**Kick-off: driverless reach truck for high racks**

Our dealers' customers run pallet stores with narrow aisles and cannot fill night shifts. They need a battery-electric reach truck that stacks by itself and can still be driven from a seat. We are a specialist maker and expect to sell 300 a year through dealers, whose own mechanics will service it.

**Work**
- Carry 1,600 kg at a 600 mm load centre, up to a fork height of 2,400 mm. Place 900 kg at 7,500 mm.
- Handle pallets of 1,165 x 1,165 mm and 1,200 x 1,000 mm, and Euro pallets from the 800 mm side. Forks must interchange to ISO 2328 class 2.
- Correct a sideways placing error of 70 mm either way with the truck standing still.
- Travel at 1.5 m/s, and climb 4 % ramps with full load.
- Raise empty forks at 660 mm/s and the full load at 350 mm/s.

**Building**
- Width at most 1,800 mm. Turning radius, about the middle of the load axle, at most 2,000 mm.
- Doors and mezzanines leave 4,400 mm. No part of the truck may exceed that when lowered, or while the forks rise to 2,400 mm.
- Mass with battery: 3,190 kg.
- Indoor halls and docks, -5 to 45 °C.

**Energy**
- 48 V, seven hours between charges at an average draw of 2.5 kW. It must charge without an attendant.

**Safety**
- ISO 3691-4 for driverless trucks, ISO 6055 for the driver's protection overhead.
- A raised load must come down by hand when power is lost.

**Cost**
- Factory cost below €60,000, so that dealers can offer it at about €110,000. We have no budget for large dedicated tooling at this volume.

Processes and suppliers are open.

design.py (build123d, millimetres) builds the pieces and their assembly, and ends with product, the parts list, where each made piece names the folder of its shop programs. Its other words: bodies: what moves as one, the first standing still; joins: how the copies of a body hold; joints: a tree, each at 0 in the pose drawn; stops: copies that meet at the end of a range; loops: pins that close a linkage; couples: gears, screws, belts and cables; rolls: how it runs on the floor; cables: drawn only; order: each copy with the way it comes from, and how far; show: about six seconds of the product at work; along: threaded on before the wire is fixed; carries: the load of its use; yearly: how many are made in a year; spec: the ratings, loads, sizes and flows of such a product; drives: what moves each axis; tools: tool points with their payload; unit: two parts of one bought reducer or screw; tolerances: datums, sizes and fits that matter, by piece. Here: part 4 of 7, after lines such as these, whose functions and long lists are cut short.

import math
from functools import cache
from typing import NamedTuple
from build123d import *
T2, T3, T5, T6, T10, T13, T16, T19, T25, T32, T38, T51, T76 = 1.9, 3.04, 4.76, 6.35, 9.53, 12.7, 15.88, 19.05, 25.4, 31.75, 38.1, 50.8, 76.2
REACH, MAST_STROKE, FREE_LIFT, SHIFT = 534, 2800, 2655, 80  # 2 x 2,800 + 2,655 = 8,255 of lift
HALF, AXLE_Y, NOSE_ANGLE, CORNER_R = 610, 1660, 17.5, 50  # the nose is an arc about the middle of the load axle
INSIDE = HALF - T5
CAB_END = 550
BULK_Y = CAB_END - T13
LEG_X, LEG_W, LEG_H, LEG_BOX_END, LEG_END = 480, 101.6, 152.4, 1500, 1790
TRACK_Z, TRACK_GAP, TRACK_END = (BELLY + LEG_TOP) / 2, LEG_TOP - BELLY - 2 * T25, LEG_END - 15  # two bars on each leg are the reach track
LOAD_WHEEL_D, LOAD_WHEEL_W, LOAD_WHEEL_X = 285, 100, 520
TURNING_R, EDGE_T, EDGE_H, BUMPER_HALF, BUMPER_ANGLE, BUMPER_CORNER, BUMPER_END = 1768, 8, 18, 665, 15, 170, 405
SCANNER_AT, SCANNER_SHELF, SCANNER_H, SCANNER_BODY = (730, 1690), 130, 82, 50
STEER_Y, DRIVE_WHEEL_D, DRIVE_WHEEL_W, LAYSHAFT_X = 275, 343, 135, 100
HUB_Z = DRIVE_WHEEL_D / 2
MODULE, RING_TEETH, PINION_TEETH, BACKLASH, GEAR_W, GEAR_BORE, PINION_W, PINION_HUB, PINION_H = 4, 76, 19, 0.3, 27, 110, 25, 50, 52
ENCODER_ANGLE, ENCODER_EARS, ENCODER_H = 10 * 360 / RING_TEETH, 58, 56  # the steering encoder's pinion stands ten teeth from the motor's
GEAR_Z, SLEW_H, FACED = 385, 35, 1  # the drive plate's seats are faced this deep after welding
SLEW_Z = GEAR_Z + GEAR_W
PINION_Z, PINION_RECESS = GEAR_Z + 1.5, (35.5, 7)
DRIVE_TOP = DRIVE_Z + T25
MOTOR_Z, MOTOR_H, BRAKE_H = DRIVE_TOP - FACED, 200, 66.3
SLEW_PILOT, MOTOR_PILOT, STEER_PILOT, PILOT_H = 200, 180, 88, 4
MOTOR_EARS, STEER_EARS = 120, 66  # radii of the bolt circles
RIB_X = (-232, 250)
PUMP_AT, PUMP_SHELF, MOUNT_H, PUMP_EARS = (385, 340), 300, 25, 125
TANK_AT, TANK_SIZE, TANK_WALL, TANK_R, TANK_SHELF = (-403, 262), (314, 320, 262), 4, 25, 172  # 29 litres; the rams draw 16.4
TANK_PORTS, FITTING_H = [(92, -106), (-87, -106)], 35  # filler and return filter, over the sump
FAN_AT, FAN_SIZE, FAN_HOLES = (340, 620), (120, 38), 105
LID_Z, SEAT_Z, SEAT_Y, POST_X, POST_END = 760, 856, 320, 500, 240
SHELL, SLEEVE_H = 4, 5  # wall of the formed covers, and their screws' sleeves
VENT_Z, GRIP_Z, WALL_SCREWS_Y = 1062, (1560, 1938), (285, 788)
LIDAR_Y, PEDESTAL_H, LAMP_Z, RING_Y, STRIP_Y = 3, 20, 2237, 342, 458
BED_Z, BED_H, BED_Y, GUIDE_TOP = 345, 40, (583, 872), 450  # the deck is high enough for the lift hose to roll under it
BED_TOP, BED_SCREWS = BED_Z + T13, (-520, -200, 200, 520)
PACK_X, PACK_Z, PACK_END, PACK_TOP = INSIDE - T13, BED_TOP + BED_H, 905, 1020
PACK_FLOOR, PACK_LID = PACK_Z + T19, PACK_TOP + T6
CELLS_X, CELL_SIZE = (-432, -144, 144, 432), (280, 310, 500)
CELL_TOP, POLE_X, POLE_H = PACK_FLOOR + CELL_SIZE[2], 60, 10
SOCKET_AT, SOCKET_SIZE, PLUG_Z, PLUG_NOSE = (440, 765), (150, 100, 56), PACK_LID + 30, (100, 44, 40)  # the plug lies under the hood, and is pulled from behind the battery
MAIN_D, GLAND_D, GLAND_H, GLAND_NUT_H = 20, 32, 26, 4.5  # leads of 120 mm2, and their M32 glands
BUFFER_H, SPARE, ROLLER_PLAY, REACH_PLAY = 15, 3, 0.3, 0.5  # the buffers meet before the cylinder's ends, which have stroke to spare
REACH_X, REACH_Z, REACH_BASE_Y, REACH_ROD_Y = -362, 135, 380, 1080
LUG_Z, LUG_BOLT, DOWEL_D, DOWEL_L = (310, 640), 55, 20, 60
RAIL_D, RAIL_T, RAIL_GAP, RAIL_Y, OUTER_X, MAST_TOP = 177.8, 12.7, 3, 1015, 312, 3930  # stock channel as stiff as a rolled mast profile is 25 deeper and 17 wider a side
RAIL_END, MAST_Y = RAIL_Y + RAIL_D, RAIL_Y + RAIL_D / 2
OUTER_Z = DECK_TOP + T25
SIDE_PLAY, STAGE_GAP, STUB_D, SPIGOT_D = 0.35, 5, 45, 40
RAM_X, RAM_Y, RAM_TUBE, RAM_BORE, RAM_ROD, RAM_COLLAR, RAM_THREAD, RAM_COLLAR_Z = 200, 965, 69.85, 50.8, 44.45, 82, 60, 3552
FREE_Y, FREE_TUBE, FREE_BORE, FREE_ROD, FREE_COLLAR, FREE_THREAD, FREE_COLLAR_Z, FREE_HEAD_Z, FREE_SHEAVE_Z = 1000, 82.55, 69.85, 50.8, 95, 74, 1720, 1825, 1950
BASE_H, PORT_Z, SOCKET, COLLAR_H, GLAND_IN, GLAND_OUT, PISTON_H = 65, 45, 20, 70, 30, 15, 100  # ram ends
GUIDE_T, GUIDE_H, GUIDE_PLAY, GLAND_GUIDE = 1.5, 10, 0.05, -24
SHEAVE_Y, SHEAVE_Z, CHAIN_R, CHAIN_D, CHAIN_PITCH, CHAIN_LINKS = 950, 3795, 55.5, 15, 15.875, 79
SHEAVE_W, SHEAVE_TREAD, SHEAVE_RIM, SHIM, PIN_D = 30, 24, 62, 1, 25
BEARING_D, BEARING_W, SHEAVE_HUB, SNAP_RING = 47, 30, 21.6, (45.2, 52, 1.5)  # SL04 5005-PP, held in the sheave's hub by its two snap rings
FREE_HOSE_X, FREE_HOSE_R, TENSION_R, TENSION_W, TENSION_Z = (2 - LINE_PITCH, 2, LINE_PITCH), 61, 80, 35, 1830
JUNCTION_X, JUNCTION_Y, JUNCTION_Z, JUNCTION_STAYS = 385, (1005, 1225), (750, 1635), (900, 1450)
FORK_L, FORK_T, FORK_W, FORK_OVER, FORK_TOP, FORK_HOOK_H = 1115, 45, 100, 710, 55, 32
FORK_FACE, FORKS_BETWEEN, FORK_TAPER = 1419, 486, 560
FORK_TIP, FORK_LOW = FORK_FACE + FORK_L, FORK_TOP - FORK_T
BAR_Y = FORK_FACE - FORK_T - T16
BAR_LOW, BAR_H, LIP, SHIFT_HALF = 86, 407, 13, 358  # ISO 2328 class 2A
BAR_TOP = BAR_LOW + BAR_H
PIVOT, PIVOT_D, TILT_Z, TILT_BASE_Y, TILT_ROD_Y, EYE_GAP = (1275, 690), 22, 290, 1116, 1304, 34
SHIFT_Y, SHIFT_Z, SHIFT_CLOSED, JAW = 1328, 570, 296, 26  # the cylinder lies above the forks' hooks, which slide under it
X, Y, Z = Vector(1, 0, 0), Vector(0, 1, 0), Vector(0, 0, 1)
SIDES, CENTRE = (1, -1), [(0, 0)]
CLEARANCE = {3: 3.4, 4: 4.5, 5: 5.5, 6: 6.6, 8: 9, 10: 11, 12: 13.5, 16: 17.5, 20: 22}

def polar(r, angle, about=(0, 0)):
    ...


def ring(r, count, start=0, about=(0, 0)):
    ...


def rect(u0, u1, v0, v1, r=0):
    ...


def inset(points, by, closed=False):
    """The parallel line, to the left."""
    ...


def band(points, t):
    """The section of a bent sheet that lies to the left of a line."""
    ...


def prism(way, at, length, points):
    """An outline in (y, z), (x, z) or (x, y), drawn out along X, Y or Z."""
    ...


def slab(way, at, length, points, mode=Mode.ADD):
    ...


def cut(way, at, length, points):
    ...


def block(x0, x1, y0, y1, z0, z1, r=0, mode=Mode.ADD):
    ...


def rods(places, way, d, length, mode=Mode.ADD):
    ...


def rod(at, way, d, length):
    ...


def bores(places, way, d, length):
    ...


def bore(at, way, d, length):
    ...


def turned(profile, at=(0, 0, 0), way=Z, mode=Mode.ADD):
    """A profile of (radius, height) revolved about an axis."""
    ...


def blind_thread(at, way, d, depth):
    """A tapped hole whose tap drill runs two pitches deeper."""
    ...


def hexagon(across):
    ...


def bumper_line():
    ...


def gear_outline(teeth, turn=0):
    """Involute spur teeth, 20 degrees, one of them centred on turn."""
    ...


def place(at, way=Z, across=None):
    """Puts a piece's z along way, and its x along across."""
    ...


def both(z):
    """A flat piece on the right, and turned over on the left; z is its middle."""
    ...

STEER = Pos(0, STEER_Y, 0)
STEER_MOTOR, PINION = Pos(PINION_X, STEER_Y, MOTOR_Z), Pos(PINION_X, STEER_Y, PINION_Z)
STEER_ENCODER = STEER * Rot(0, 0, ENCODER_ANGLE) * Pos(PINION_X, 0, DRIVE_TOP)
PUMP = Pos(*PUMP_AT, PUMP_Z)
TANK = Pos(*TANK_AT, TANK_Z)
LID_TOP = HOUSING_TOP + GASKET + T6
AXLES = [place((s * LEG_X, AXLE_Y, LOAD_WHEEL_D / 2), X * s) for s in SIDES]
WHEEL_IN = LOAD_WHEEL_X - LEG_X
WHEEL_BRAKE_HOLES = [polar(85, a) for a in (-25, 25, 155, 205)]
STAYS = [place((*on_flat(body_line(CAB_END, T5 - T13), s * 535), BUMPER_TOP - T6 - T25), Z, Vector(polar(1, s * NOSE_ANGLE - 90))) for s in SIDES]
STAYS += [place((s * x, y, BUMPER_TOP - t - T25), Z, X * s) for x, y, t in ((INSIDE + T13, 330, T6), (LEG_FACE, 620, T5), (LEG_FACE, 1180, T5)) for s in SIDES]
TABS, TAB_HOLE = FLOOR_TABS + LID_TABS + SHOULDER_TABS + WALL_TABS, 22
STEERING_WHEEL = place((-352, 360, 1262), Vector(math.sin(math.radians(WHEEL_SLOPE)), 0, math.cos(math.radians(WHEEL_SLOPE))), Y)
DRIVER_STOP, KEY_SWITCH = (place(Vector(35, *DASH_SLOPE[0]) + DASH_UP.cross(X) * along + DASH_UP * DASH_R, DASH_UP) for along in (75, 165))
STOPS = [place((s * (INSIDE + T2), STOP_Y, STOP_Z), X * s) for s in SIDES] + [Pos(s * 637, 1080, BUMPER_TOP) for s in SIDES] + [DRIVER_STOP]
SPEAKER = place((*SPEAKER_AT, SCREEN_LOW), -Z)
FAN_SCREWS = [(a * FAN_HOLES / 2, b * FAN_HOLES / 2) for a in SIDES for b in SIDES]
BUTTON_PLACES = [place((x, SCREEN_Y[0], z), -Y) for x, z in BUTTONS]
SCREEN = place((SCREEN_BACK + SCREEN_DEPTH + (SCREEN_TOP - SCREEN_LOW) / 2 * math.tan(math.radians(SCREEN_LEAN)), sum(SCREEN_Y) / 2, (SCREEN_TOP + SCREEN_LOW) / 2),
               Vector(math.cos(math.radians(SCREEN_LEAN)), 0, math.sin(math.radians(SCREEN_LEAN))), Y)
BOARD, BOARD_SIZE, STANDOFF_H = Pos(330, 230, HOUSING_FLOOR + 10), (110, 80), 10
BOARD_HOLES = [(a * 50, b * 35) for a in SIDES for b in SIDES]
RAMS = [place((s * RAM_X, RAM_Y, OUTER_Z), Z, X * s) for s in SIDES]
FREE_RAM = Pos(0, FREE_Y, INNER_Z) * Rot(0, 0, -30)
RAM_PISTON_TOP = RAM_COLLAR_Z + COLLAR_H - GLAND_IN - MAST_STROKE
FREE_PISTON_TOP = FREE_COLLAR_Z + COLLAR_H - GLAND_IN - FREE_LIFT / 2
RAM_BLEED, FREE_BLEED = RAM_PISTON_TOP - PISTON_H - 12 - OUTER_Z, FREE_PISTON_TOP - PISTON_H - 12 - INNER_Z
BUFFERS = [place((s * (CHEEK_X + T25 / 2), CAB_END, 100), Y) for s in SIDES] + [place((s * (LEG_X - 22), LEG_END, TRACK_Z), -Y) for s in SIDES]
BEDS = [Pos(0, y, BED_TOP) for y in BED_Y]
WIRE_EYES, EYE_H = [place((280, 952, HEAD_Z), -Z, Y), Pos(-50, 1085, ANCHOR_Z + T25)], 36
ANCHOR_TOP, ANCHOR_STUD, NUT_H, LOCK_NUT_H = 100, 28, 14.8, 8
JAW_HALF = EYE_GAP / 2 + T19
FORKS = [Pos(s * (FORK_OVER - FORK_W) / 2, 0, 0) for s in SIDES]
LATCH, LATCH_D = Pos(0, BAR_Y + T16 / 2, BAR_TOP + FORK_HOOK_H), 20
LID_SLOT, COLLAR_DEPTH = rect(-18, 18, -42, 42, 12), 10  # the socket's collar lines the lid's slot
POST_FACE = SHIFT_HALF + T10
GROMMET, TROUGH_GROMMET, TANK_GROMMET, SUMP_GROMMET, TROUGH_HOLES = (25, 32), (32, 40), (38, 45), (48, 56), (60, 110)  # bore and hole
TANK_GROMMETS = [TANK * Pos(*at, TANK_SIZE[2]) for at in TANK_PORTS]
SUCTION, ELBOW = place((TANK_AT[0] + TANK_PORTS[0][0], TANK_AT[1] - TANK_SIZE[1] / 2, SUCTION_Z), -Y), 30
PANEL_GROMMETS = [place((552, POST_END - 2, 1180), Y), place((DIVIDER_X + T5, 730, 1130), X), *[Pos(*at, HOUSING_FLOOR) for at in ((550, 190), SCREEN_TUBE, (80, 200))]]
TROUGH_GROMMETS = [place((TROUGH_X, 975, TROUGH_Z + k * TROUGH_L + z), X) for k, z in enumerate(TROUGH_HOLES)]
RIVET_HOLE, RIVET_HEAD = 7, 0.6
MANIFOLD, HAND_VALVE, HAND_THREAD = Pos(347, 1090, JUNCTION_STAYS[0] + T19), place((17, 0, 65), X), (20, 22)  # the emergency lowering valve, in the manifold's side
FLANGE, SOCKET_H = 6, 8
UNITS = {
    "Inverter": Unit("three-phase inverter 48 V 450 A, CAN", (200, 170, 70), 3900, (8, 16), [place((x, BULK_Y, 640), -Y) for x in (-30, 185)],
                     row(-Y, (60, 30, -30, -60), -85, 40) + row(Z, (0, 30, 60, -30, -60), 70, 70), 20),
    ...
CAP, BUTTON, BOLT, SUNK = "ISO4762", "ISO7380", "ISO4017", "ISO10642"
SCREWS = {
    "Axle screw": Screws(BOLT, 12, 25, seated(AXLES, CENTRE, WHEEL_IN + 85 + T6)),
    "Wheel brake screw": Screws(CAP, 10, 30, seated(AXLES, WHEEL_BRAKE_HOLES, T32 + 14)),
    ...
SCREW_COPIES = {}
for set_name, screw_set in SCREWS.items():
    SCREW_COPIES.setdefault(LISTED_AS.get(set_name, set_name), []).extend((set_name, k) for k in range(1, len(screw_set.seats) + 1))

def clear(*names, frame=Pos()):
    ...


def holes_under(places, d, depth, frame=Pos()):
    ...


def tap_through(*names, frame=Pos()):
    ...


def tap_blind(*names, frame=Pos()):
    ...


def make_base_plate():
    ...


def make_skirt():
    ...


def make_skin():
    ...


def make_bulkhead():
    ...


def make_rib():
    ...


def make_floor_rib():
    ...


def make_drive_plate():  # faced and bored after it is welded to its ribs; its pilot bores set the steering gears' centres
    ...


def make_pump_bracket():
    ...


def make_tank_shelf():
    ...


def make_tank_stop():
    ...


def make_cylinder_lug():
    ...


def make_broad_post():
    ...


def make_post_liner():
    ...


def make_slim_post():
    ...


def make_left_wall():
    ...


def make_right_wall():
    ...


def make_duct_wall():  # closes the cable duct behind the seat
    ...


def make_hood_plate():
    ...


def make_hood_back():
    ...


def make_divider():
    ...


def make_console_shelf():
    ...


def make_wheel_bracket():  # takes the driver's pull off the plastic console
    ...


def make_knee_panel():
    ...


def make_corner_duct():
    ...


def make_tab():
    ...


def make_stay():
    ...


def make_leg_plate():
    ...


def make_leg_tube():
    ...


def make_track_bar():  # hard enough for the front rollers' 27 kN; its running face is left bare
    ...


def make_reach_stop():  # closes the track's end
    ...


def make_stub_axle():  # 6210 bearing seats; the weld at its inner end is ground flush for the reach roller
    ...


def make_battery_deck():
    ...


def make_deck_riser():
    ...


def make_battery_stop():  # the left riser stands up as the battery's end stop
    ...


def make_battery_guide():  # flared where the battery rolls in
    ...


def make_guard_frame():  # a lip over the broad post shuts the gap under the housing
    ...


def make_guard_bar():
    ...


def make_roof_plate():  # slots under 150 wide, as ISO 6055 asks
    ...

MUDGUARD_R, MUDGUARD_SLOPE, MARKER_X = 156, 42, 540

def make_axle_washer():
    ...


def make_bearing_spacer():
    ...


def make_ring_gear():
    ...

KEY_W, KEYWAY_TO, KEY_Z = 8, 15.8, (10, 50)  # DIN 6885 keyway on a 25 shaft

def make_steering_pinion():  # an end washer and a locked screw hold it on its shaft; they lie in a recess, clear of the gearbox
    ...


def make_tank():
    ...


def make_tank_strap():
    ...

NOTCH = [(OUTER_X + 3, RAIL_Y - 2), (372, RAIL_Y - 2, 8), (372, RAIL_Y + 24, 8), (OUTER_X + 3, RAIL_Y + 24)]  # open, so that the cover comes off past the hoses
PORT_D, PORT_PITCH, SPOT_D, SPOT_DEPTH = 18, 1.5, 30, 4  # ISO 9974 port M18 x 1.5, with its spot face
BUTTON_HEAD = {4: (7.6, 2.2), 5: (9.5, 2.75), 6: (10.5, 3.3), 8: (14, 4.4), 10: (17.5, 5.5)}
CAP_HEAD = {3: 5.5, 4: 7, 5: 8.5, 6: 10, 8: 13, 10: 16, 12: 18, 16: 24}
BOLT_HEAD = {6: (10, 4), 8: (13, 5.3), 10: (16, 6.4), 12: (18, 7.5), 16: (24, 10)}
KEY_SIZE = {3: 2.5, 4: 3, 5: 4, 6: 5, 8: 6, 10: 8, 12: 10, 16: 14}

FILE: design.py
@cache
def make_screw(standard, d, length):
    r, shank = d / 2, [(0, -length), (d / 2 - 0.1 * min(d, 6), -length), (d / 2, 0.1 * min(d, 6) - length)]
    with BuildPart() as p:
        if standard == BOLT:
            turned([*shank, (r, 0), (0, 0)])
            slab(Z, 0, BOLT_HEAD[d][1], hexagon(BOLT_HEAD[d][0]))
        elif standard == CAP:
            turned([*shank, (r, 0), (CAP_HEAD[d] / 2, 0), (CAP_HEAD[d] / 2, 0.9 * d), (0.45 * CAP_HEAD[d], d), (0, d)])
            cut(Z, 0.45 * d, d, hexagon(KEY_SIZE[d]))
        elif standard == BUTTON:
            across, high = BUTTON_HEAD[d]
            turned([*shank, (r, 0), (across / 2, 0), (across / 2, 0.15 * high), (0.42 * across, 0.5 * high), (0.22 * across, high), (0, high)])
            cut(Z, 0.35 * high, high, hexagon(0.6 * d))
        else:
            turned([*shank, (r, -0.62 * d), (1.12 * d, 0), (0, 0)])
            cut(Z, -0.4 * d, d, hexagon(0.6 * d))
    return p.part


def screws(name):
    return [SCREWS[some].seats[k - 1] * make_screw(*SCREWS[some][:3]) for some, k in SCREW_COPIES[name]]

def make_sleeve(inside, outside, length, z=0):
    """Bearing rings, bushes, seals and shims."""
    with BuildPart() as p:
        turned(rect(inside / 2, outside / 2, z, z + length))
    return p.part


SNAP_Z = (SHEAVE_HUB / 2 + 0.05, -SHEAVE_HUB / 2 - 0.05 - SNAP_RING[2])


def make_sheave_bearing():  # the outer ring, with its seals and the grooves of its snap rings
    with BuildPart() as p:
        turned(rect(18.05, BEARING_D / 2, 0.5 - BEARING_W / 2, BEARING_W / 2 - 0.5))
        for z in SNAP_Z:
            turned(rect(SNAP_RING[0] / 2, BEARING_D, z, z + SNAP_RING[2]), mode=Mode.SUBTRACT)
    return p.part


def spigot(seat, inside, z, way, play=0.06):
    """A centring spigot with a lead-in."""
    r = (seat - play) / 2
    turned([(inside / 2, 0), (r, 0), (r, PILOT_H - 1), (r - 1, PILOT_H), (inside / 2, PILOT_H)], (0, 0, z), way)


def make_limiter(d):
    hole, shank, flange = d / 2 + 0.15, d / 2 + 1.45, SHELL - SLEEVE_H
    with BuildPart() as p:
        turned([(hole, 0), (d, 0), (d, flange), (shank, flange), (shank, -SLEEVE_H), (hole, -SLEEVE_H)])
    return p.part


def make_nut(h):
    with BuildPart() as p:
        slab(Z, 0, h, hexagon(24))
        bore((0, 0, 0), Z, 16, h)
    return p.part


def make_dowel():
    r = DOWEL_D / 2
    with BuildPart() as p:
        turned([(0, 0), (r - 2, 0), (r, 2), (r, DOWEL_L - 2), (r - 2, DOWEL_L), (0, DOWEL_L)])
    return p.part


def make_buffer():
    with BuildPart() as p:
        turned([(0, -12), (3.4, -12), (4, -11.4), (4, 0), (15, 0), (15, BUFFER_H, 2), (0, BUFFER_H)])
    return p.part


def make_grease_nipple():
    with BuildPart() as p:
        turned([(0, -5.5), (2.4, -5.5), (3, -4.9), (3, 3), (2.45, 4.4), (2.45, 5.8), (3.25, 6.8), (3.25, 7.9), (1.6, 10.5), (0, 10.5)])
        slab(Z, 0, 3, hexagon(7))
    return p.part


def make_wire_eye():
    with BuildPart() as p:
        turned([(0, -13), (2.4, -13), (3, -12.4), (3, 0), (10, 0), (9, 6), (0, 6)])
        rod((0, -4, EYE_H / 2 + 0.5), Y, EYE_H - 1, 8)
        bore((0, -4, EYE_H / 2 + 0.5), Y, 20, 8)
    return p.part


def make_roller_bed():
    with BuildPart() as p:
        block(-580, 580, -22, 22, 0, BED_H - 8)
        block(-580, 580, -19, 19, 3, BED_H, mode=Mode.SUBTRACT)
        rods([(x, -19, BED_H - 15) for x in range(-560, 561, 80)], Y, 30, 38)
        for x in BED_SCREWS:
            cut(Z, 0, 3, rect(x - 7, x + 7, -CLEARANCE[6] / 2, CLEARANCE[6] / 2, 3.2))
    return p.part


def make_battery_plug():
    """Nose toward +y, on the socket's face; the handle pulls it out."""
    w, h, nose = PLUG_NOSE
    with BuildPart() as p:
        slab(Y, -72, 72 + nose, rect(-w / 2 - 0.02, w / 2 + 0.02, -h / 2 - 0.02, h / 2 + 0.02, 6))
        slab(Z, -8, 16, band([(-w / 2 + 2, -72), (-w / 2 + 2, -115, 22), (w / 2 - 2, -115, 22), (w / 2 - 2, -72)], 12))
    return p.part


def make_fan():
    side, depth = FAN_SIZE
    with BuildPart() as p:
        block(-side / 2, side / 2, -side / 2, side / 2, 0, depth, 6)
        turned(rect(24, side / 2 - 3, 0, depth), mode=Mode.SUBTRACT)
        for at in ring(side / 2 - 2, 4):
            slab(Z, depth - 4, 4, band([(0, 0), at], 4))
        bores([(*at, 0) for at in FAN_SCREWS], Z, 4, 10)
    return p.part


def make_guide_ring(running, z, inward):
    """A split strip in the groove of a piston, which looks outward, or of a gland."""
    near, far = (running + inward * 2 * by for by in (GUIDE_PLAY, GUIDE_PLAY + GUIDE_T))
    return make_sleeve(min(near, far), max(near, far), GUIDE_H, z)


def make_rivet_nut():
    with BuildPart() as p:
        turned([(2.8, RIVET_HEAD), (3.95, RIVET_HEAD), (3.95, 0), (3.45, 0), (3.45, -11.5), (3.05, -11.9), (2.5, -11.9), (2.5, -6.4), (2.8, -6.4)])
    return p.part


def make_unit(name):
    u = UNITS[name]
    (w, l, h), d = u.size, u.screw[0]
    with BuildPart() as p:
        block(-w / 2, w / 2, -l / 2, l / 2, 0, FLANGE, 3)
        block(2.5 * d - w / 2, w / 2 - 2.5 * d, -l / 2, l / 2, FLANGE, h, 4)
        if name in ("Inverter", "Computer", "Converter"):
            for x in range(-50, 51, 20):
                block(x - 5, x + 5, -l / 2, l / 2 - 30, h - 8, h, mode=Mode.SUBTRACT)
        if name == "Battery socket":
            nose_w, nose_h, depth = PLUG_NOSE
            cut(Y, l / 2 - depth, depth, rect(-nose_w / 2, nose_w / 2, PLUG_Z - PACK_LID - nose_h / 2, PLUG_Z - PACK_LID + nose_h / 2, 6))
            slab(Z, -COLLAR_DEPTH, COLLAR_DEPTH, inset(LID_SLOT, 0.5, True))
        if name == "Mast manifold":
            holes_under([HAND_VALVE], *HAND_THREAD)
        for at, way in u.sockets:
            rod(at, way, u.socket_d, SOCKET_H)
        bores([(*at, 0) for at in u.holes], Z, CLEARANCE[d], FLANGE)
    return p.part


def units(name):
    part = make_unit(name)
    return [at * part for at in UNITS[name].places]


def make_roller(track, tread, depth, play=SIDE_PLAY):
    """Combined roller: the tread runs between two flanges, the small side roller on the web. Treads come in graded sizes, and side rollers are shimmed."""
    r, face, web = track / 2 - ROLLER_PLAY, RAIL_GAP + tread, RAIL_GAP + depth
    with BuildPart() as p:
        turned([(STUB_D / 2, RAIL_GAP), (r, RAIL_GAP, 1), (r, face, 3), (0, face), (0, 20.5), (STUB_D / 2, 20.5)])
        turned([(0, face), (16, face), (12, web - play), (0, web - play)])
    return p.part


def make_load_wheel():
    seat, w = 44.99, LOAD_WHEEL_W  # 90 M7
    with BuildPart() as p:
        turned([(seat, 1), (46, 0), (60, 0), (65, 25), (105, 25), (108, 0), (118, 0), (118, w), (108, w), (105, 75), (65, 75), (60, w), (46, w), (seat, w - 1), (seat, 65), (41, 65), (41, 25), (seat, 25)])
    return p.part


CONDUIT_R, CONDUIT_H = 152, 5


def make_wheel_brake():  # presses its lining on the wheel's web; a flat steel conduit takes its lead past rim and tyre
    with BuildPart() as p:
        turned(rect(68, 102, T32, WHEEL_IN + 24.2))
        block(-CONDUIT_R, -95, -8, 8, T32, T32 + CONDUIT_H)
        bores([(*at, T32 + 14) for at in WHEEL_BRAKE_HOLES], Z, 18, 20)
        clear("Wheel brake screw", frame=AXLES[0])
    return p.part


def make_tyre(rim, d, z, width):
    with BuildPart() as p:
        turned([(rim, z), (d / 2, z + 2, 6), (d / 2, z + width - 2, 6), (rim, z + width)])
    return p.part


def make_drive_wheel():
    half = DRIVE_WHEEL_W / 2
    with BuildPart() as p:
        turned([(25.1, 4), (123, 4), (123, -half), (135, -half), (135, half), (123, half), (123, 20), (25.1, 20)])
        clear("Wheel bolt", frame=HUB)
    return p.part


HUB = place((0, STEER_Y, HUB_Z), X)
SPLINE, ROTOR_END = hexagon(22), 28


def make_gearbox_case():
    with BuildPart() as p:
        rods([(0, 0, 347), (LAYSHAFT_X, 0, 347)], Z, 180, GEAR_Z - 347)
        block(72, 150, -55, 55, HUB_Z, 347, 15)
        rod((72, 0, HUB_Z), X, 204, 92)
        rod((42, 0, HUB_Z), X, 110, 30)
        bore((LAYSHAFT_X, 0, 353), Z, 164, 25)
        bore((0, 0, 353), Z, 44, 40)
        bore((LAYSHAFT_X, 0, 260), Z, 30.1, 100)
        bore((80, 0, HUB_Z), X, 188, 66)
        bore((40, 0, HUB_Z), X, 50.1, 117)
        spigot(GEAR_BORE, 80, GEAR_Z, Z, 0.2)
        tap_blind("Ring gear screw", frame=STEER)
    return p.part


def make_gearbox_input():
    with BuildPart() as p:
        rod((0, 0, 353), Z, 39, 62)
        cut(Z, 385, 30, SPLINE)
    return p.part


def make_gearbox_layshaft():
    with BuildPart() as p:
        turned([(0, 235), (14, 235), (19, 256), (15, 256), (15, 353.1), (80, 353.1), (80, 377.9), (0, 377.9)])
    return p.part


def make_gearbox_output():
    with BuildPart() as p:
        turned([(0, 4), (25, 4), (25, 20), (64, 20), (64, 41.9), (25, 41.9), (25, LAYSHAFT_X + 15), (64, LAYSHAFT_X + 15), (88, LAYSHAFT_X + 20.5), (88, 138), (25, 138), (25, 156.9), (0, 156.9)])
        tap_through("Wheel bolt", frame=HUB)
    return p.part


def make_slewing_inner():
    with BuildPart() as p:
        turned([(50, 0), (95, 0), (95, 11), (102, 18), (95, 25), (95, SLEW_H - 4), (50, SLEW_H - 4)])
        spigot(GEAR_BORE, 100, 0, -Z)
        clear("Ring gear screw", frame=STEER * Pos(0, 0, SLEW_Z))
    return p.part


def make_slewing_outer():
    with BuildPart() as p:
        turned([(95.05, 4), (135, 4), (135, SLEW_H), (95.05, SLEW_H), (95.05, 25), (102.05, 18), (95.05, 11)])
        spigot(SLEW_PILOT, 190.1, SLEW_H, Z)
        tap_through("Slewing ring screw", frame=STEER * Pos(0, 0, SLEW_Z))
    return p.part


def motor_case(d, h, ears, ear_d, flange):
    """An upright motor with a slotted end shield and four ears on its flange."""
    r = d / 2
    turned([(0, 0), (r, 0), (r, 35), (r - 5, 35), (r - 5, h - 55), (r, h - 55), (r, h - 4), (r - 4, h), (0, h)])
    for a in range(45, 360, 90):
        slab(Z, 0, flange, [polar(ear_d / 2, a - 90), polar(ear_d / 2, a - 90, polar(ears + ear_d / 2, a)) + (ear_d / 2 - 0.5,), polar(ear_d / 2, a + 90, polar(ears + ear_d / 2, a)) + (ear_d / 2 - 0.5,), polar(ear_d / 2, a + 90)])
    bores([(*at, h - 46) for at in ring(r, 16)], Z, d / 14, 32)


def make_traction_motor():
    frame = STEER * Pos(0, 0, MOTOR_Z)
    with BuildPart() as p:
        motor_case(200, MOTOR_H, MOTOR_EARS, 26, 14)
        spigot(MOTOR_PILOT, 150, 0, -Z)
        block(-48, 48, 80, 152, 60, 110, 8)  # terminal box
        bore((0, 0, 30), Z, 121, 140)
        bore((0, 0, 0), Z, 30.1, MOTOR_H)
        clear("Traction motor screw", frame=frame)
        tap_blind("Brake screw", frame=frame)
    return p.part


def make_traction_rotor():
    with BuildPart() as p:
        rod((0, 0, 30.1), Z, 120, 139.8)
        rod((0, 0, 415 - MOTOR_Z), Z, 30, MOTOR_Z - 415 + MOTOR_H)
        slab(Z, 388 - MOTOR_Z, 27, SPLINE)
        slab(Z, MOTOR_H, ROTOR_END, SPLINE)
        blind_thread((0, 0, MOTOR_H + ROTOR_END), -Z, 6, 14)
    return p.part


def make_brake():
    with BuildPart() as p:
        turned([(65, 0), (82.5, 0), (82.5, BRAKE_H - 2), (80.5, BRAKE_H), (26, BRAKE_H), (26, 11.4), (65, 11.4)])
        clear("Brake screw", frame=STEER * Pos(0, 0, MOTOR_Z + MOTOR_H))
        tap_blind("Travel encoder screw", frame=STEER * Pos(0, 0, MOTOR_Z + MOTOR_H))
    return p.part


def make_brake_disc():
    with BuildPart() as p:
        turned([(0, 0.3), (63, 0.3), (63, 11.1), (24, 11.1), (24, 30), (0, 30)])
        cut(Z, 0, 30, SPLINE)
    return p.part


SHAFT_END = PINION_Z + PINION_RECESS[1] + 0.3 - MOTOR_Z  # short of the recess, so that the washer clamps the pinion to the shoulder


def make_steering_motor():
    with BuildPart() as p:
        motor_case(110, 250, STEER_EARS, 20, 10)
        spigot(STEER_PILOT, 60, 0, -Z)
        turned([(0, 0), (16.05, 0), (16.05, 20), (35, 20), (35, 50), (6.05, 50), (6.05, 130), (30, 130), (30, 200), (6.05, 200), (6.05, 220), (0, 220)], mode=Mode.SUBTRACT)
        clear("Steering motor screw", frame=STEER_MOTOR)
    return p.part


def make_steering_rotor():
    with BuildPart() as p:
        rod((0, 0, 50.1), Z, 12, 169.8)
        rod((0, 0, 130.1), Z, 59, 69.8)
    return p.part


def make_steering_shaft():
    r, shoulder = PIN_D / 2 - 0.01, PINION_Z + PINION_H - MOTOR_Z
    with BuildPart() as p:
        turned([(0, SHAFT_END), (r - 1, SHAFT_END), (r, SHAFT_END + 1), (r, shoulder), (16, shoulder), (16, 20.05), (34.9, 20.05), (34.9, 49.95), (0, 49.95)])
        block(8.5, 20, -KEY_W / 2, KEY_W / 2, *(PINION_Z + z - MOTOR_Z for z in KEY_Z), mode=Mode.SUBTRACT)
        blind_thread((0, 0, SHAFT_END), Z, 8, 19)
    return p.part


def make_key():
    with BuildPart() as p:
        block(8.5, 15.5, -KEY_W / 2, KEY_W / 2, *KEY_Z)
    return p.part


def make_steering_encoder():
    with BuildPart() as p:
        turned([(0, -50), (18, -50), (18, 0), (48, 0), (48, 8), (29, 8), (29, ENCODER_H, 3), (0, ENCODER_H)])
        block(-8, 8, -ENCODER_EARS - 8, ENCODER_EARS + 8, 0, 8, 7.5)
        spigot(STEER_PILOT, 60, 0, -Z)
        rod((0, 0, ENCODER_H), Z, 14, SOCKET_H)
        turned([(0, -50), (6.05, -50), (6.05, -40), (12, -40), (12, 0), (0, 0)], mode=Mode.SUBTRACT)
        clear("Steering encoder screw", frame=STEER_ENCODER)
    return p.part


def make_encoder_pinion():
    z = GEAR_Z + 8 - DRIVE_TOP
    with BuildPart() as p:
        extrude(gear_outline(PINION_TEETH).moved(Pos(0, 0, z)), 12, dir=Z)
        turned([(0, z), (6, z), (6, -39.95), (11.9, -39.95), (11.9, -0.05), (0, -0.05)])
    return p.part


def make_encoder_magnet():  # screwed into the rotor's end, 1 below the travel encoder
    with BuildPart() as p:
        turned([(0, -10), (2.4, -10), (3, -9.4), (3, 0), (7, 0), (7, BRAKE_H - ROTOR_END - 1), (0, BRAKE_H - ROTOR_END - 1)])
        slab(Z, 12, 10, hexagon(17))
    return p.part


def make_pump_motor():
    with BuildPart() as p:
        motor_case(210, 395, PUMP_EARS, 30, 14)
        block(-140, -60, -15, 70, 222, 272, 8)  # terminal box
        bore((0, 0, 0), Z, 40, 24)
        clear("Pump motor screw", frame=PUMP)
        tap_blind("Pump screw", frame=PUMP)
    return p.part


def make_pump():
    with BuildPart() as p:
        block(-76, 76, -30, 30, -14, 0, 20)
        block(-48, 48, -55, 55, -130, -14, 25)
        rod((0, 0, 0), Z, 39.9, 22)
        clear("Pump screw", frame=PUMP)
    return p.part


def make_rubber_mount():
    with BuildPart() as p:
        rod((0, 0, 0), Z, 38, MOUNT_H)
        rod((0, 0, 0), -Z, 10, 12)
        bore((0, 0, MOUNT_H), -Z, 10, 12)
    return p.part


def make_tank_fitting(d, h, inside):
    """Filler cap or return filter, on a stem that its grommet grips."""
    r = TANK_GROMMET[0] / 2 + 0.5
    with BuildPart() as p:
        turned([(0, -inside), (r - 1.5, -inside), (r, 3 - inside), (r, LIP_H), (d / 2, LIP_H), (d / 2, h, 5), (0, h)])
    return p.part


def make_suction_elbow():  # its strainer lies in the sump
    r = SUMP_GROMMET[0] / 2 + 0.5
    with BuildPart() as p:
        turned([(0, -140), (r - 1.5, -140), (r, -137), (r, LIP_H), (27, LIP_H), (27, ELBOW + 27, 20), (0, ELBOW + 27)])
        rod((0, 0, ELBOW), X, 40, ELBOW + 10)
    return p.part


LIP_H = 2


def make_grommet(panel, size=GROMMET):
    inner, waist = size[0] / 2, size[1] / 2
    with BuildPart() as p:
        turned([(inner, LIP_H), (waist + 3, LIP_H, 1), (waist + 3, 0), (waist, 0), (waist, -panel), (waist + 1.2, -panel), (waist - 0.5, -panel - LIP_H), (inner, -panel - LIP_H)])
    return p.part


def make_edge_trim():
    with BuildPart() as p:
        slab(Z, JUNCTION_Z[1] - T3 - 1.5, T3 + 3, band(inset(NOTCH, -4), 6))
        cut(Z, JUNCTION_Z[1] - T3, T3, band(NOTCH, -5))
    return p.part


def make_burst_valve():
    with BuildPart() as p:
        rod((0, 0, 0), -Z, PORT_D, 12)
        slab(Z, 0, VALVE_H, hexagon(24))
        bore((0, 0, -12), Z, 11, 12 + VALVE_H)
    return p.part


VALVE_H = 16


def make_lowering_valve():
    d, depth = HAND_THREAD
    with BuildPart() as p:
        turned([(0, 2 - depth), (d / 2 - 1, 2 - depth), (d / 2, 3 - depth), (d / 2, 0), (5, 0), (5, 24), (14, 24, 2), (14, 44, 3), (0, 44)])
        slab(Z, 0, 12, hexagon(24))
    return p.part


def make_bleed_screw():
    with BuildPart() as p:
        turned([(0, -6), (3, -6), (3, 1), (2, 1), (2, 9), (3, 10), (2, 13), (0, 13)])
        slab(Z, 1, 5, hexagon(8))
    return p.part


class Cylinder3(NamedTuple):
    """A double-acting cylinder with eyes: sizes across, then along its axis from the base eye."""
    outside: float
    bore: float
    rod: float
    pin: float
    eye_w: float
    foot: float
    piston: float
    stroke: float
    closed: float


EYE_W = EYE_GAP - 1
CYLINDERS = {"Reach": Cylinder3(60, 50, 30, PIN_D, EYE_W, 32, 35, REACH + 2 * SPARE, REACH_ROD_Y - REACH_BASE_Y - SPARE), "Shift": Cylinder3(60, 50, 25, PIN_D, EYE_W, 32, 25, 2 * SHIFT, SHIFT_CLOSED),
             "Tilt": Cylinder3(75, 63, 35, PIN_D, EYE_W, 26, 22, 44, TILT_ROD_Y - TILT_BASE_Y - 15)}
END_WALL, GLAND, NECK = 12, 25, 38


def eye(c):
    rod((-c.eye_w / 2, 0, 0), X, c.pin + 20, c.eye_w)


def make_barrel(name):
    c = CYLINDERS[name]
    with BuildPart() as p:
        eye(c)
        rod((0, 0, 0), Z, 24, c.foot)
        rod((0, 0, c.foot), Z, c.outside, END_WALL + c.piston + c.stroke + GLAND)
        bore((0, 0, c.foot + END_WALL), Z, c.bore, c.piston + c.stroke)
        bore((0, 0, c.foot + END_WALL), Z, c.rod + 0.1, c.closed)
        bore((-c.eye_w / 2, 0, 0), X, c.pin + 0.1, c.eye_w)
    return p.part


def make_piston_rod(name):
    c = CYLINDERS[name]
    length = c.closed - c.foot - END_WALL
    with BuildPart() as p:
        eye(c)
        rod((0, 0, 0), -Z, min(c.rod, c.eye_w - 2), NECK)
        rod((0, 0, -NECK), -Z, c.rod, length - NECK)
        rod((0, 0, -length), Z, c.bore - 0.1, c.piston)
        bore((-c.eye_w / 2, 0, 0), X, c.pin + 0.1, c.eye_w)
    return p.part


def make_chain_anchor():
    with BuildPart() as p:
        rod((0, 0, -ANCHOR_STUD), Z, 16, ANCHOR_STUD + 65)
        slab(X, -10, 20, [(-9, 65), (9, 65), (9, ANCHOR_TOP, 6), (-9, ANCHOR_TOP, 6)])
    return p.part


def make_leaf_chain():
    """The length of a lift chain that never reaches its sheave."""
    with BuildPart() as p:
        block(-7, 7, -3.5, 3.5, 0, CHAIN_LINKS * CHAIN_PITCH)
        add([prism(X, -half, 2 * half, rect(-CHAIN_D / 2, CHAIN_D / 2, k * CHAIN_PITCH, (k + 0.72) * CHAIN_PITCH)) for k in range(CHAIN_LINKS) for half in [11.4 if k % 2 else 9]])
    return p.part


def make_shoulder_bolt():  # ISO 7379 12 x 35
    head = TENSION_W
    with BuildPart() as p:
        turned([(0, -16), (4.1, -16), (5, -15.1), (5, -3), (7.91 / 2, -3), (7.91 / 2, 0), (5.64, 0), (6, 0.36), (6, head - 2), (5.64, head - 2), (5.64, head), (9, head), (9, head + 7.28), (8.28, head + 8), (0, head + 8)])
        cut(Z, head + 3.1, 5, hexagon(6))
    return p.part


def make_module():
    w, l, h = CELL_SIZE
    with BuildPart() as p:
        block(-w / 2, w / 2, -l / 2, l / 2, 0, h, 8)
        rods([(s * POLE_X, 0, h) for s in SIDES], Z, 30, POLE_H)
        bores([(s * POLE_X, 0, h + POLE_H) for s in SIDES], -Z, 8, 15)
        bores([(0, s * 110, 0) for s in SIDES], Z, 10, 20)
    return p.part


def make_cable_lug():
    with BuildPart() as p:
        block(-14, 26, -14, 14, 0, T5, 6)
        rod((20, 0, 12.5), X, 24, 26)
        bore((0, 0, 0), Z, CLEARANCE[8], T5)
    return p.part


def make_terminal_cover():  # a rubber boot over a lug and its screw, open below
    with BuildPart() as p:
        block(-20, 46, -20, 20, -POLE_H, 29, 8)
        block(-17, 30, -17, 17, -POLE_H, 26, 5, Mode.SUBTRACT)
        cut(X, 30, 16, [(-11.8, -POLE_H), (11.8, -POLE_H), (11.8, 24.5, 11.7), (-11.8, 24.5, 11.7)])
    return p.part


def make_cable_gland():
    r = GLAND_D / 2
    with BuildPart() as p:
        turned([(0, -11), (r - 1, -11), (r, -10), (r, 0), (r + 1, 0), (r + 1, GLAND_H, 6), (0, GLAND_H)])
        slab(Z, 0, 5, hexagon(36))
        turned([(0, -11), (13, -11), (13, 10), (MAIN_D / 2, 12), (MAIN_D / 2, GLAND_H), (0, GLAND_H)], mode=Mode.SUBTRACT)
    return p.part


def make_gland_nut():
    with BuildPart() as p:
        slab(Z, -GLAND_NUT_H, GLAND_NUT_H, hexagon(36))
        bore((0, 0, 0), -Z, GLAND_D, GLAND_NUT_H)
    return p.part


def make_window_trim(window):
    with BuildPart() as p:
        slab(Y, BULK_Y - LIP_H, LIP_H, inset(window, -4, True))
        slab(Y, BULK_Y, T13, window)
        slab(Y, CAB_END, LIP_H, inset(window, -1, True))
        cut(Y, BULK_Y - LIP_H, T13 + 2 * LIP_H, inset(window, 2.5, True))
    return p.part


def make_blanking_cap():
    r = GROMMET[1] / 2 + 0.1
    with BuildPart() as p:
        turned([(0, -11), (r - 1, -11), (r, -9), (r, 0), (21, 0), (21, 8, 6), (0, 8)])
    return p.part


def make_seat():
    """Slides, pan with hinge plates, cushion and bolstered back; the driver faces -x."""
    with BuildPart() as p:
        for s in SIDES:
            block(-10, 400, s * 130 - 18, s * 130 + 18, 0, 18)
            slab(Y, s * 204 - 4, 8, [(260, 20, 15), (395, 20, 30), (420, 250, 15), (375, 255, 15), (330, 110, 40), (260, 85, 15)])
            rod((345, s * 206, 60), Y * s, 44, 6)
        block(-80, 400, -202, 202, 18, 42, 45)
        rod((385, -204, 200), Y, 24, 408)
        for profile, y, width, r in (([(-98, 40, 35), (330, 40), (330, 105), (40, 122, 300), (-98, 135, 40)], -196, 392, 22),
                                     ([(345, 90), (410, 90), (452, 485, 32), (372, 485, 32), (312, 300, 250)], -196, 392, 22),
                                     *[([(325, 180, 25), (400, 180), (430, 470, 25), (365, 470, 30), (262, 320, 60)], y, 60, 18) for y in (-199, 139)],
                                     *[([(40, 60), (320, 60), (320, 135, 25), (40, 140, 60)], y, 60, 18) for y in (-199, 139)]):
            pad = prism(Y, y, width, profile)
            add(pad.fillet(r, [e for e in pad.edges() if e.bounding_box().size.Y < 1]))
        slab(Y, -212, 26, [(165, 118), (185, 95), (262, 150), (240, 180)])  # belt buckle
        tap_blind("Seat screw", frame=Pos(0, SEAT_Y, SEAT_Z))
    return p.part


def make_pedal():
    with BuildPart() as p:
        block(-102, 102, -35, 35, 0, FLANGE, 8)
        block(-55, 50, -22, 22, FLANGE, 55, 6)
        slab(Y, -40, 80, [(72, 30, 4), (78, 44, 4), (-66, 112, 4), (-72, 98, 4)])
        bores([(s * 90, 0, 0) for s in SIDES], Z, CLEARANCE[6], FLANGE)
    return p.part


def make_joystick():
    with BuildPart() as p:
        block(-20, 20, -40, 40, 0, FLANGE, 4)
        block(-20, 20, -24, 24, FLANGE, 60, 4)
        turned([(0, 60), (11, 60), (11, 92), (5, 104), (5, 122), (11, 135, 10), (11, 158, 9), (0, 158)])
        bores([(0, s * 32, 0) for s in SIDES], Z, CLEARANCE[5], FLANGE)
    return p.part


def make_panel_body(collar=29.5):
    """The fixed part of a 22 mm panel device."""
    with BuildPart() as p:
        turned([(0, -36), (10, -36), (10, -14), (11, -13), (11, 0), (collar / 2, 0), (collar / 2, 10), (collar / 2 - 1, 11), (0, 11)])
    return p.part


def make_panel_nut():
    return make_sleeve(22, 28, 6, -6)


def make_stop_head():
    with BuildPart() as p:
        turned([(0, 11), (12, 11), (12, 20), (20, 22), (20, 39, 8), (0, 39)])
    return p.part


def make_key_switch():
    with BuildPart() as p:
        add(make_panel_body())
        rod((0, 0, 11), Z, 20, 6)
        slab(X, -1.5, 3, [(-5, 17), (5, 17), (12, 26, 4), (12, 42, 8), (-12, 42, 8), (-12, 26, 4)])
    return p.part


def make_speaker():
    with BuildPart() as p:
        add(make_panel_body())
        turned([(0, 0), (45, 0), (45, 16, 6), (22, 32, 30), (0, 32)])
    return p.part


def make_button_cap():
    with BuildPart() as p:
        turned([(0, 11), (11, 11), (11, 14, 2), (0, 14)])
    return p.part


def make_steering_sensor():
    with BuildPart() as p:
        add(make_panel_body(60))
        turned([(0, -8), (7, -8), (7, -2), (5.05, -2), (5.05, 11), (0, 11)], mode=Mode.SUBTRACT)
    return p.part


def make_steering_wheel():
    with BuildPart() as p:
        turned([(0, -7.95), (6.9, -7.95), (6.9, -2.05), (5, -2.05), (5, 11.1), (30, 11.1), (68, 15), (72, 10, 2), (88, 10, 7), (88, 32, 9), (68, 32, 6), (62, 22), (0, 22)])
        turned([(0, 22), (9, 22), (9, 36), (20, 44, 8), (20, 60, 10), (0, 60)], (0, -48, 0))
    return p.part


def make_scanner():
    with BuildPart() as p:
        block(-50, 50, -40, 40, 0, SCANNER_BODY, 6)
        turned([(0, SCANNER_BODY), (38, SCANNER_BODY), (38, 56), (33, 56), (38, 76), (38, SCANNER_H, 2), (0, SCANNER_H)])
        bores([(s * 44, 0, 0) for s in SIDES], Z, CLEARANCE[5], SCANNER_BODY)
    return p.part


def make_safety_edge():
    with BuildPart() as p:
        slab(Z, 0, EDGE_H, band(bumper_line(), -EDGE_T))
    return p.part


def make_grip_strip():
    with BuildPart() as p:
        slab(X, -INSIDE + T5 + 0.2, 25, [(130, GRIP_Z[0]), (130, GRIP_Z[1]), (124, GRIP_Z[1], 4), (124, GRIP_Z[0], 4)])
    return p.part


def make_marker_lamp():
    with BuildPart() as p:
        turned([(0, -6), (3, -6), (3, 0), (13, 0), (13, 28, 5), (0, 28)])
    return p.part


def make_camera():
    with BuildPart() as p:
        turned([(0, -20), (8, -20), (8, 0), (31, 0), (31, 10, 2), (24, 12), (24, 34, 6), (13, 34), (11, 30), (0, 30)])
    return p.part


def make_antenna():
    with BuildPart() as p:
        turned([(0, -14), (7, -14), (8, -13), (8, 0), (42, 0), (38, 20, 8), (0, 20)])
    return p.part


def make_lidar():
    with BuildPart() as p:
        turned([(0, 0), (41, 0), (41, 38), (46, 38), (46, 46), (0, 46)])
        tap_blind("Lidar screw", frame=Pos(0, LIDAR_Y, LID_TOP + PEDESTAL_H))
    return p.part


def make_lidar_dome():
    with BuildPart() as p:
        turned([(0, 46), (37, 46), (37, 84, 36), (0, 84)])
    return p.part


def make_ring_lamp():
    with BuildPart() as p:
        turned([(66, 0), (80, 0), (80, 9, 3), (66, 9, 3)])
        bores([(*at, 0) for at in ring(72.5, 2, 90)], Z, 4, 7.5)
    return p.part


def make_strip_lamp():
    with BuildPart() as p:
        block(-9, 9, -108, 108, 0, 9, 4)
        bores([(*at, 0) for at in ring(80, 2, 90)], Z, 4, 7.5)
    return p.part


def make_display():
    with BuildPart() as p:
        block(-157, 157, -128, 128, 0, 8, 8)
        block(-135, 135, -105, 105, -22, 0, 6)
        block(-133.5, 133.5, -98.5, 101.5, 6, 8, mode=Mode.SUBTRACT)
        clear("Display screw", frame=SCREEN)
    return p.part


def make_display_glass():
    with BuildPart() as p:
        block(-132, 132, -97, 100, 6, 7.5)
    return p.part


def make_load_sensor(reach, h):
    with BuildPart() as p:
        slab(Y, 0, 34, rect(POST_FACE + 6, reach, -h / 2, h / 2, 6))
        rod((reach - 28, 34, 0), Y, 36, 6)
        bores([(x, 0, 0) for x in (390, 430)], Y, 5, 9)
    return p.part


def make_fork():  # hooks to ISO 2328 class 2A
    back, hook, top = FORK_FACE - FORK_T, BAR_Y - 0.5, BAR_TOP + FORK_HOOK_H
    with BuildPart() as p:
        slab(X, -FORK_W / 2, FORK_W, [(back, FORK_LOW, 35), (FORK_TIP - FORK_TAPER, FORK_LOW), (FORK_TIP, FORK_TOP - 12, 3), (FORK_TIP, FORK_TOP, 3), (FORK_FACE, FORK_TOP, 22), (FORK_FACE, top, 10), (hook - 24, top, 8),
                                      (hook - 24, BAR_TOP - LIP + 1), (hook, BAR_TOP - LIP + 1), (hook, BAR_TOP), (back, BAR_TOP), (back, BAR_LOW - 1.5), (hook, BAR_LOW - 1.5), (hook, BAR_LOW + LIP - 1),
                                      (hook - 24, BAR_LOW + LIP - 1), (hook - 24, BAR_LOW - 30, 8), (back, BAR_LOW - 36)])
        holes_under([LATCH], LATCH_D, FORK_HOOK_H)
        for side in FORKS:  # either fork serves either side
            tap_blind("Fork switch screw", frame=side)
    return p.part


def make_fork_latch():  # its sprung pin stands in a notch, in shear only; the lever lifts it
    tip = 1 - FORK_HOOK_H - LIP
    with BuildPart() as p:
        turned([(0, tip), (6, tip), (7.5, tip + 1.5), (7.5, 2 - FORK_HOOK_H), (LATCH_D / 2, 2 - FORK_HOOK_H), (LATCH_D / 2, 0), (0, 0)])
        slab(Z, 0, 5, hexagon(22))
        slab(X, -6, 12, [(-7, 5), (7, 5), (40, 10, 2), (40, 15, 2), (-7, 15, 4)])
    return p.part


def make_fork_switch(side):
    inside = (FORK_OVER / 2 - FORK_W) * side
    with BuildPart() as p:
        slab(X, inside, FORKS_BETWEEN / 2 * side - inside, [(FORK_FACE - 20, FORK_LOW + 4), (FORK_TIP - FORK_TAPER, FORK_LOW + 4), (FORK_TIP, FORK_TOP - 11, 3), (FORK_TIP, FORK_TOP - 1, 3), (FORK_FACE - 20, FORK_TOP - 1)])
        clear("Fork switch screw")
    return p.part


def make_standoff():
    with BuildPart() as p:
        slab(Z, -STANDOFF_H, STANDOFF_H, hexagon(5.5))
        rod((0, 0, -STANDOFF_H), -Z, 3, 4.5)
        bore((0, 0, 0), -Z, 3, 6)
    return p.part


def make_interface_board():
    with BuildPart() as p:
        block(-BOARD_SIZE[0] / 2, BOARD_SIZE[0] / 2, -BOARD_SIZE[1] / 2, BOARD_SIZE[1] / 2, 0, 1.6)
        bores([(*at, 0) for at in BOARD_HOLES], Z, 3.2, 1.6)
    return p.part


# ---------------------------------------------------------------- assembly

def at_each(places, part):
    return [at * part for at in places]


def across(x, t):
    """A plate that is t thick with its inner face at x, on the right and on the left."""
    return [Pos(x, 0, 0), Pos(-x - t, 0, 0)]


def jaws(z):
    """The two plates of a clevis, over and under an eye at z."""
    return [Pos(0, 0, z + EYE_GAP / 2), Pos(0, 0, z - JAW_HALF)]


def rail_places(x, z):
    return [place((s * x, MAST_Y, z), Z, X * s) for s in SIDES]


RAIL_BACK = Pos(0, 2 * MAST_Y, 0) * Rot(0, 0, 180)
WHEELS = [axle * Pos(0, 0, WHEEL_IN) for axle in AXLES]
WHEEL_BEARINGS = [wheel * Pos(0, 0, z) for wheel in WHEELS for z in (5, 65)]
MUDGUARDS = [place((s * MARKER_X, AXLE_Y, 0), Z, X * s) for s in SIDES]
GLAND_Z, FREE_GLAND = RAM_COLLAR_Z + COLLAR_H - OUTER_Z, Pos(0, FREE_Y, FREE_COLLAR_Z + COLLAR_H)
LIDAR = Pos(0, LIDAR_Y, LID_TOP + PEDESTAL_H)
ALL_RAMS = [(ram, RAM_TUBE, RAM_BLEED) for ram in RAMS] + [(FREE_RAM, FREE_TUBE, FREE_BLEED)]

RAM_PISTONS, FREE_PISTON = [ram * Pos(0, 0, RAM_PISTON_TOP - OUTER_Z) for ram in RAMS], Pos(0, FREE_Y, FREE_PISTON_TOP)
LUG_PLACES = [side * Pos(0, 0, z) for side in (Pos(), RAIL_BACK) for z in LUG_Z]
PANEL_DEVICES = [(STOPS[:2], T5 + T2), (STOPS[2:4], T5), (BUTTON_PLACES, T2), ([STEERING_WHEEL], SHELL + T3), ([DRIVER_STOP, KEY_SWITCH], SHELL), ([SPEAKER], T2)]
BATTERY_PLUG = Pos(SOCKET_AT[0], SOCKET_AT[1] + SOCKET_SIZE[1] / 2, PLUG_Z) * Rot(0, 0, 180)
RAM_PORTS = [ram * place((tube / 2 - SPOT_DEPTH, 0, PORT_Z), X) for ram, tube, _ in ALL_RAMS]

if __name__ == "__main__":
    assembly = Compound(children=[
        make_base_plate(),  # Base plate-1
        make_skirt(),  # Skirt-1
        make_skin(),  # Body skin-1
        make_bulkhead(),  # Bulkhead-1
        Pos(RIB_X[0], 0, 0) * make_floor_rib(),  # Floor rib-1
        Pos(RIB_X[1], 0, 0) * make_rib(),  # Rib-1
        make_drive_plate(),  # Drive plate-1
        make_pump_bracket(),  # Pump bracket-1
        make_tank_shelf(),  # Tank shelf-1
        *at_each([TANK * at for at in across(TANK_SIZE[0] / 2 + 0.2, T6)], make_tank_stop()),  # Tank stop
        *at_each([Pos(REACH_X, REACH_BASE_Y, 0) * at for at in across(EYE_GAP / 2, T19)], make_cylinder_lug()),  # Cylinder lug
        make_broad_post(),  # Broad post-1
        make_post_liner(),  # Post liner-1
        make_slim_post(),  # Slim post-1
        make_grip_strip(),  # Grip strip-1
        make_left_wall(),  # Left wall-1
        make_right_wall(),  # Right wall-1
        make_duct_wall(),  # Duct wall-1
        make_hood_plate(),  # Hood plate-1
        make_hood_back(),  # Hood back-1
        make_divider(),  # Divider-1
        make_console_shelf(),  # Console shelf-1
        STEERING_WHEEL * make_wheel_bracket(),  # Wheel bracket-1
        make_knee_panel(),  # Knee panel-1
        make_corner_duct(),  # Corner duct-1
        *at_each(TABS, make_tab()),  # Tab
        *at_each(STAYS, make_stay()),  # Bumper stay
        *at_each(across(LEG_X, T32), make_leg_plate()),  # Leg plate
        *at_each(across(LEG_X + T32, LEG_W), make_leg_tube()),  # Leg tube
        *at_each([place((s * (LEG_X - T38 / 2), CAB_END, TRACK_Z + up * (TRACK_GAP + T25) / 2), Y) for s in SIDES for up in SIDES], make_track_bar()),  # Track bar
        *at_each(AXLES, make_stub_axle()),  # Stub axle
        make_battery_deck(),  # Battery deck-1
        Pos(PACK_X, 0, 0) * make_deck_riser(),  # Deck riser-1
        Pos(-PACK_X - T13, 0, 0) * make_battery_stop(),  # Battery stop-1
        make_battery_guide(),  # Battery guide-1
        *at_each(BEDS, make_roller_bed()),  # Roller bed
        *at_each(both(TRACK_Z), make_reach_stop()),  # Reach stop
        *at_each(BUFFERS, make_buffer()),  # Buffer
        make_guard_frame(),  # Guard frame-1
        make_guard_bar(),  # Guard bar-1
        make_roof_plate(),  # Roof plate-1
        *at_each(AXLES, make_wheel_brake()),  # Wheel brake
        *at_each(WHEELS, make_load_wheel()),  # Load wheel
        *at_each(WHEELS, make_tyre(118, LOAD_WHEEL_D, 0, LOAD_WHEEL_W)),  # Load tyre
        *at_each(WHEEL_BEARINGS, make_sleeve(50, 60, 20)),  # Wheel bearing inner ring
        *at_each(WHEEL_BEARINGS, make_sleeve(60.05, 90, 20)),  # Wheel bearing outer ring
        *at_each([wheel * Pos(0, 0, 25) for wheel in WHEELS], make_bearing_spacer()),  # Bearing spacer
        *at_each([wheel * Pos(0, 0, 85) for wheel in WHEELS], make_axle_washer()),  # Axle washer
        STEER * make_gearbox_case(),  # Gearbox case-1
        STEER * make_gearbox_input(),  # Gearbox input pinion-1
        Pos(LAYSHAFT_X, STEER_Y, 0) * make_gearbox_layshaft(),  # Gearbox layshaft-1
        HUB * make_gearbox_output(),  # Gearbox wheel shaft-1
        HUB * make_drive_wheel(),  # Drive wheel-1
        HUB * make_tyre(135, DRIVE_WHEEL_D, -DRIVE_WHEEL_W / 2, DRIVE_WHEEL_W),  # Drive tyre-1
        Pos(0, STEER_Y, GEAR_Z) * make_ring_gear(),  # Ring gear-1
        Pos(0, STEER_Y, SLEW_Z) * make_slewing_inner(),  # Slewing bearing inner ring-1
        Pos(0, STEER_Y, SLEW_Z) * make_slewing_outer(),  # Slewing bearing outer ring-1
        Pos(0, STEER_Y, MOTOR_Z) * make_traction_motor(),  # Traction motor-1
        Pos(0, STEER_Y, MOTOR_Z) * make_traction_rotor(),  # Traction rotor-1
        Pos(0, STEER_Y, MOTOR_Z + MOTOR_H) * make_brake(),  # Brake-1
        Pos(0, STEER_Y, MOTOR_Z + MOTOR_H) * make_brake_disc(),  # Brake disc-1
        STEER_MOTOR * make_steering_motor(),  # Steering motor-1
        STEER_MOTOR * make_steering_rotor(),  # Steering rotor-1
        STEER_MOTOR * make_steering_shaft(),  # Steering motor shaft-1
        PINION * make_steering_pinion(),  # Steering pinion-1
        PINION * make_key(),  # Pinion key-1
        STEER_ENCODER * make_steering_encoder(),  # Steering encoder-1
        STEER_ENCODER * make_encoder_pinion(),  # Encoder pinion-1
        Pos(0, STEER_Y, MOTOR_Z + MOTOR_H + ROTOR_END) * make_encoder_magnet(),  # Encoder magnet-1
        PUMP * make_pump_motor(),  # Pump motor-1
        PUMP * make_pump(),  # Gear pump-1
        *at_each([Pos(*at, PUMP_SHELF + T13) for at in ring(PUMP_EARS, 4, 45, PUMP_AT)], make_rubber_mount()),  # Rubber mount
        TANK * make_tank(),  # Oil tank-1
        *at_each(TANK_GROMMETS, make_grommet(TANK_WALL, TANK_GROMMET)),  # Tank grommet
        *at_each(PANEL_GROMMETS, make_grommet(5)),  # Grommet
        *at_each(TROUGH_GROMMETS, make_grommet(T3, TROUGH_GROMMET)),  # Trough grommet
        TANK * make_tank_strap(),  # Tank strap-1
        TANK * Pos(*TANK_PORTS[0], TANK_SIZE[2]) * make_tank_fitting(56, FITTING_H, 12),  # Filler cap-1
        TANK * Pos(*TANK_PORTS[1], TANK_SIZE[2]) * make_tank_fitting(60, FITTING_H, 335),  # Return filter-1
        SUCTION * make_grommet(TANK_WALL, SUMP_GROMMET),  # Sump grommet-1
        SUCTION * make_suction_elbow(),  # Suction pipe-1
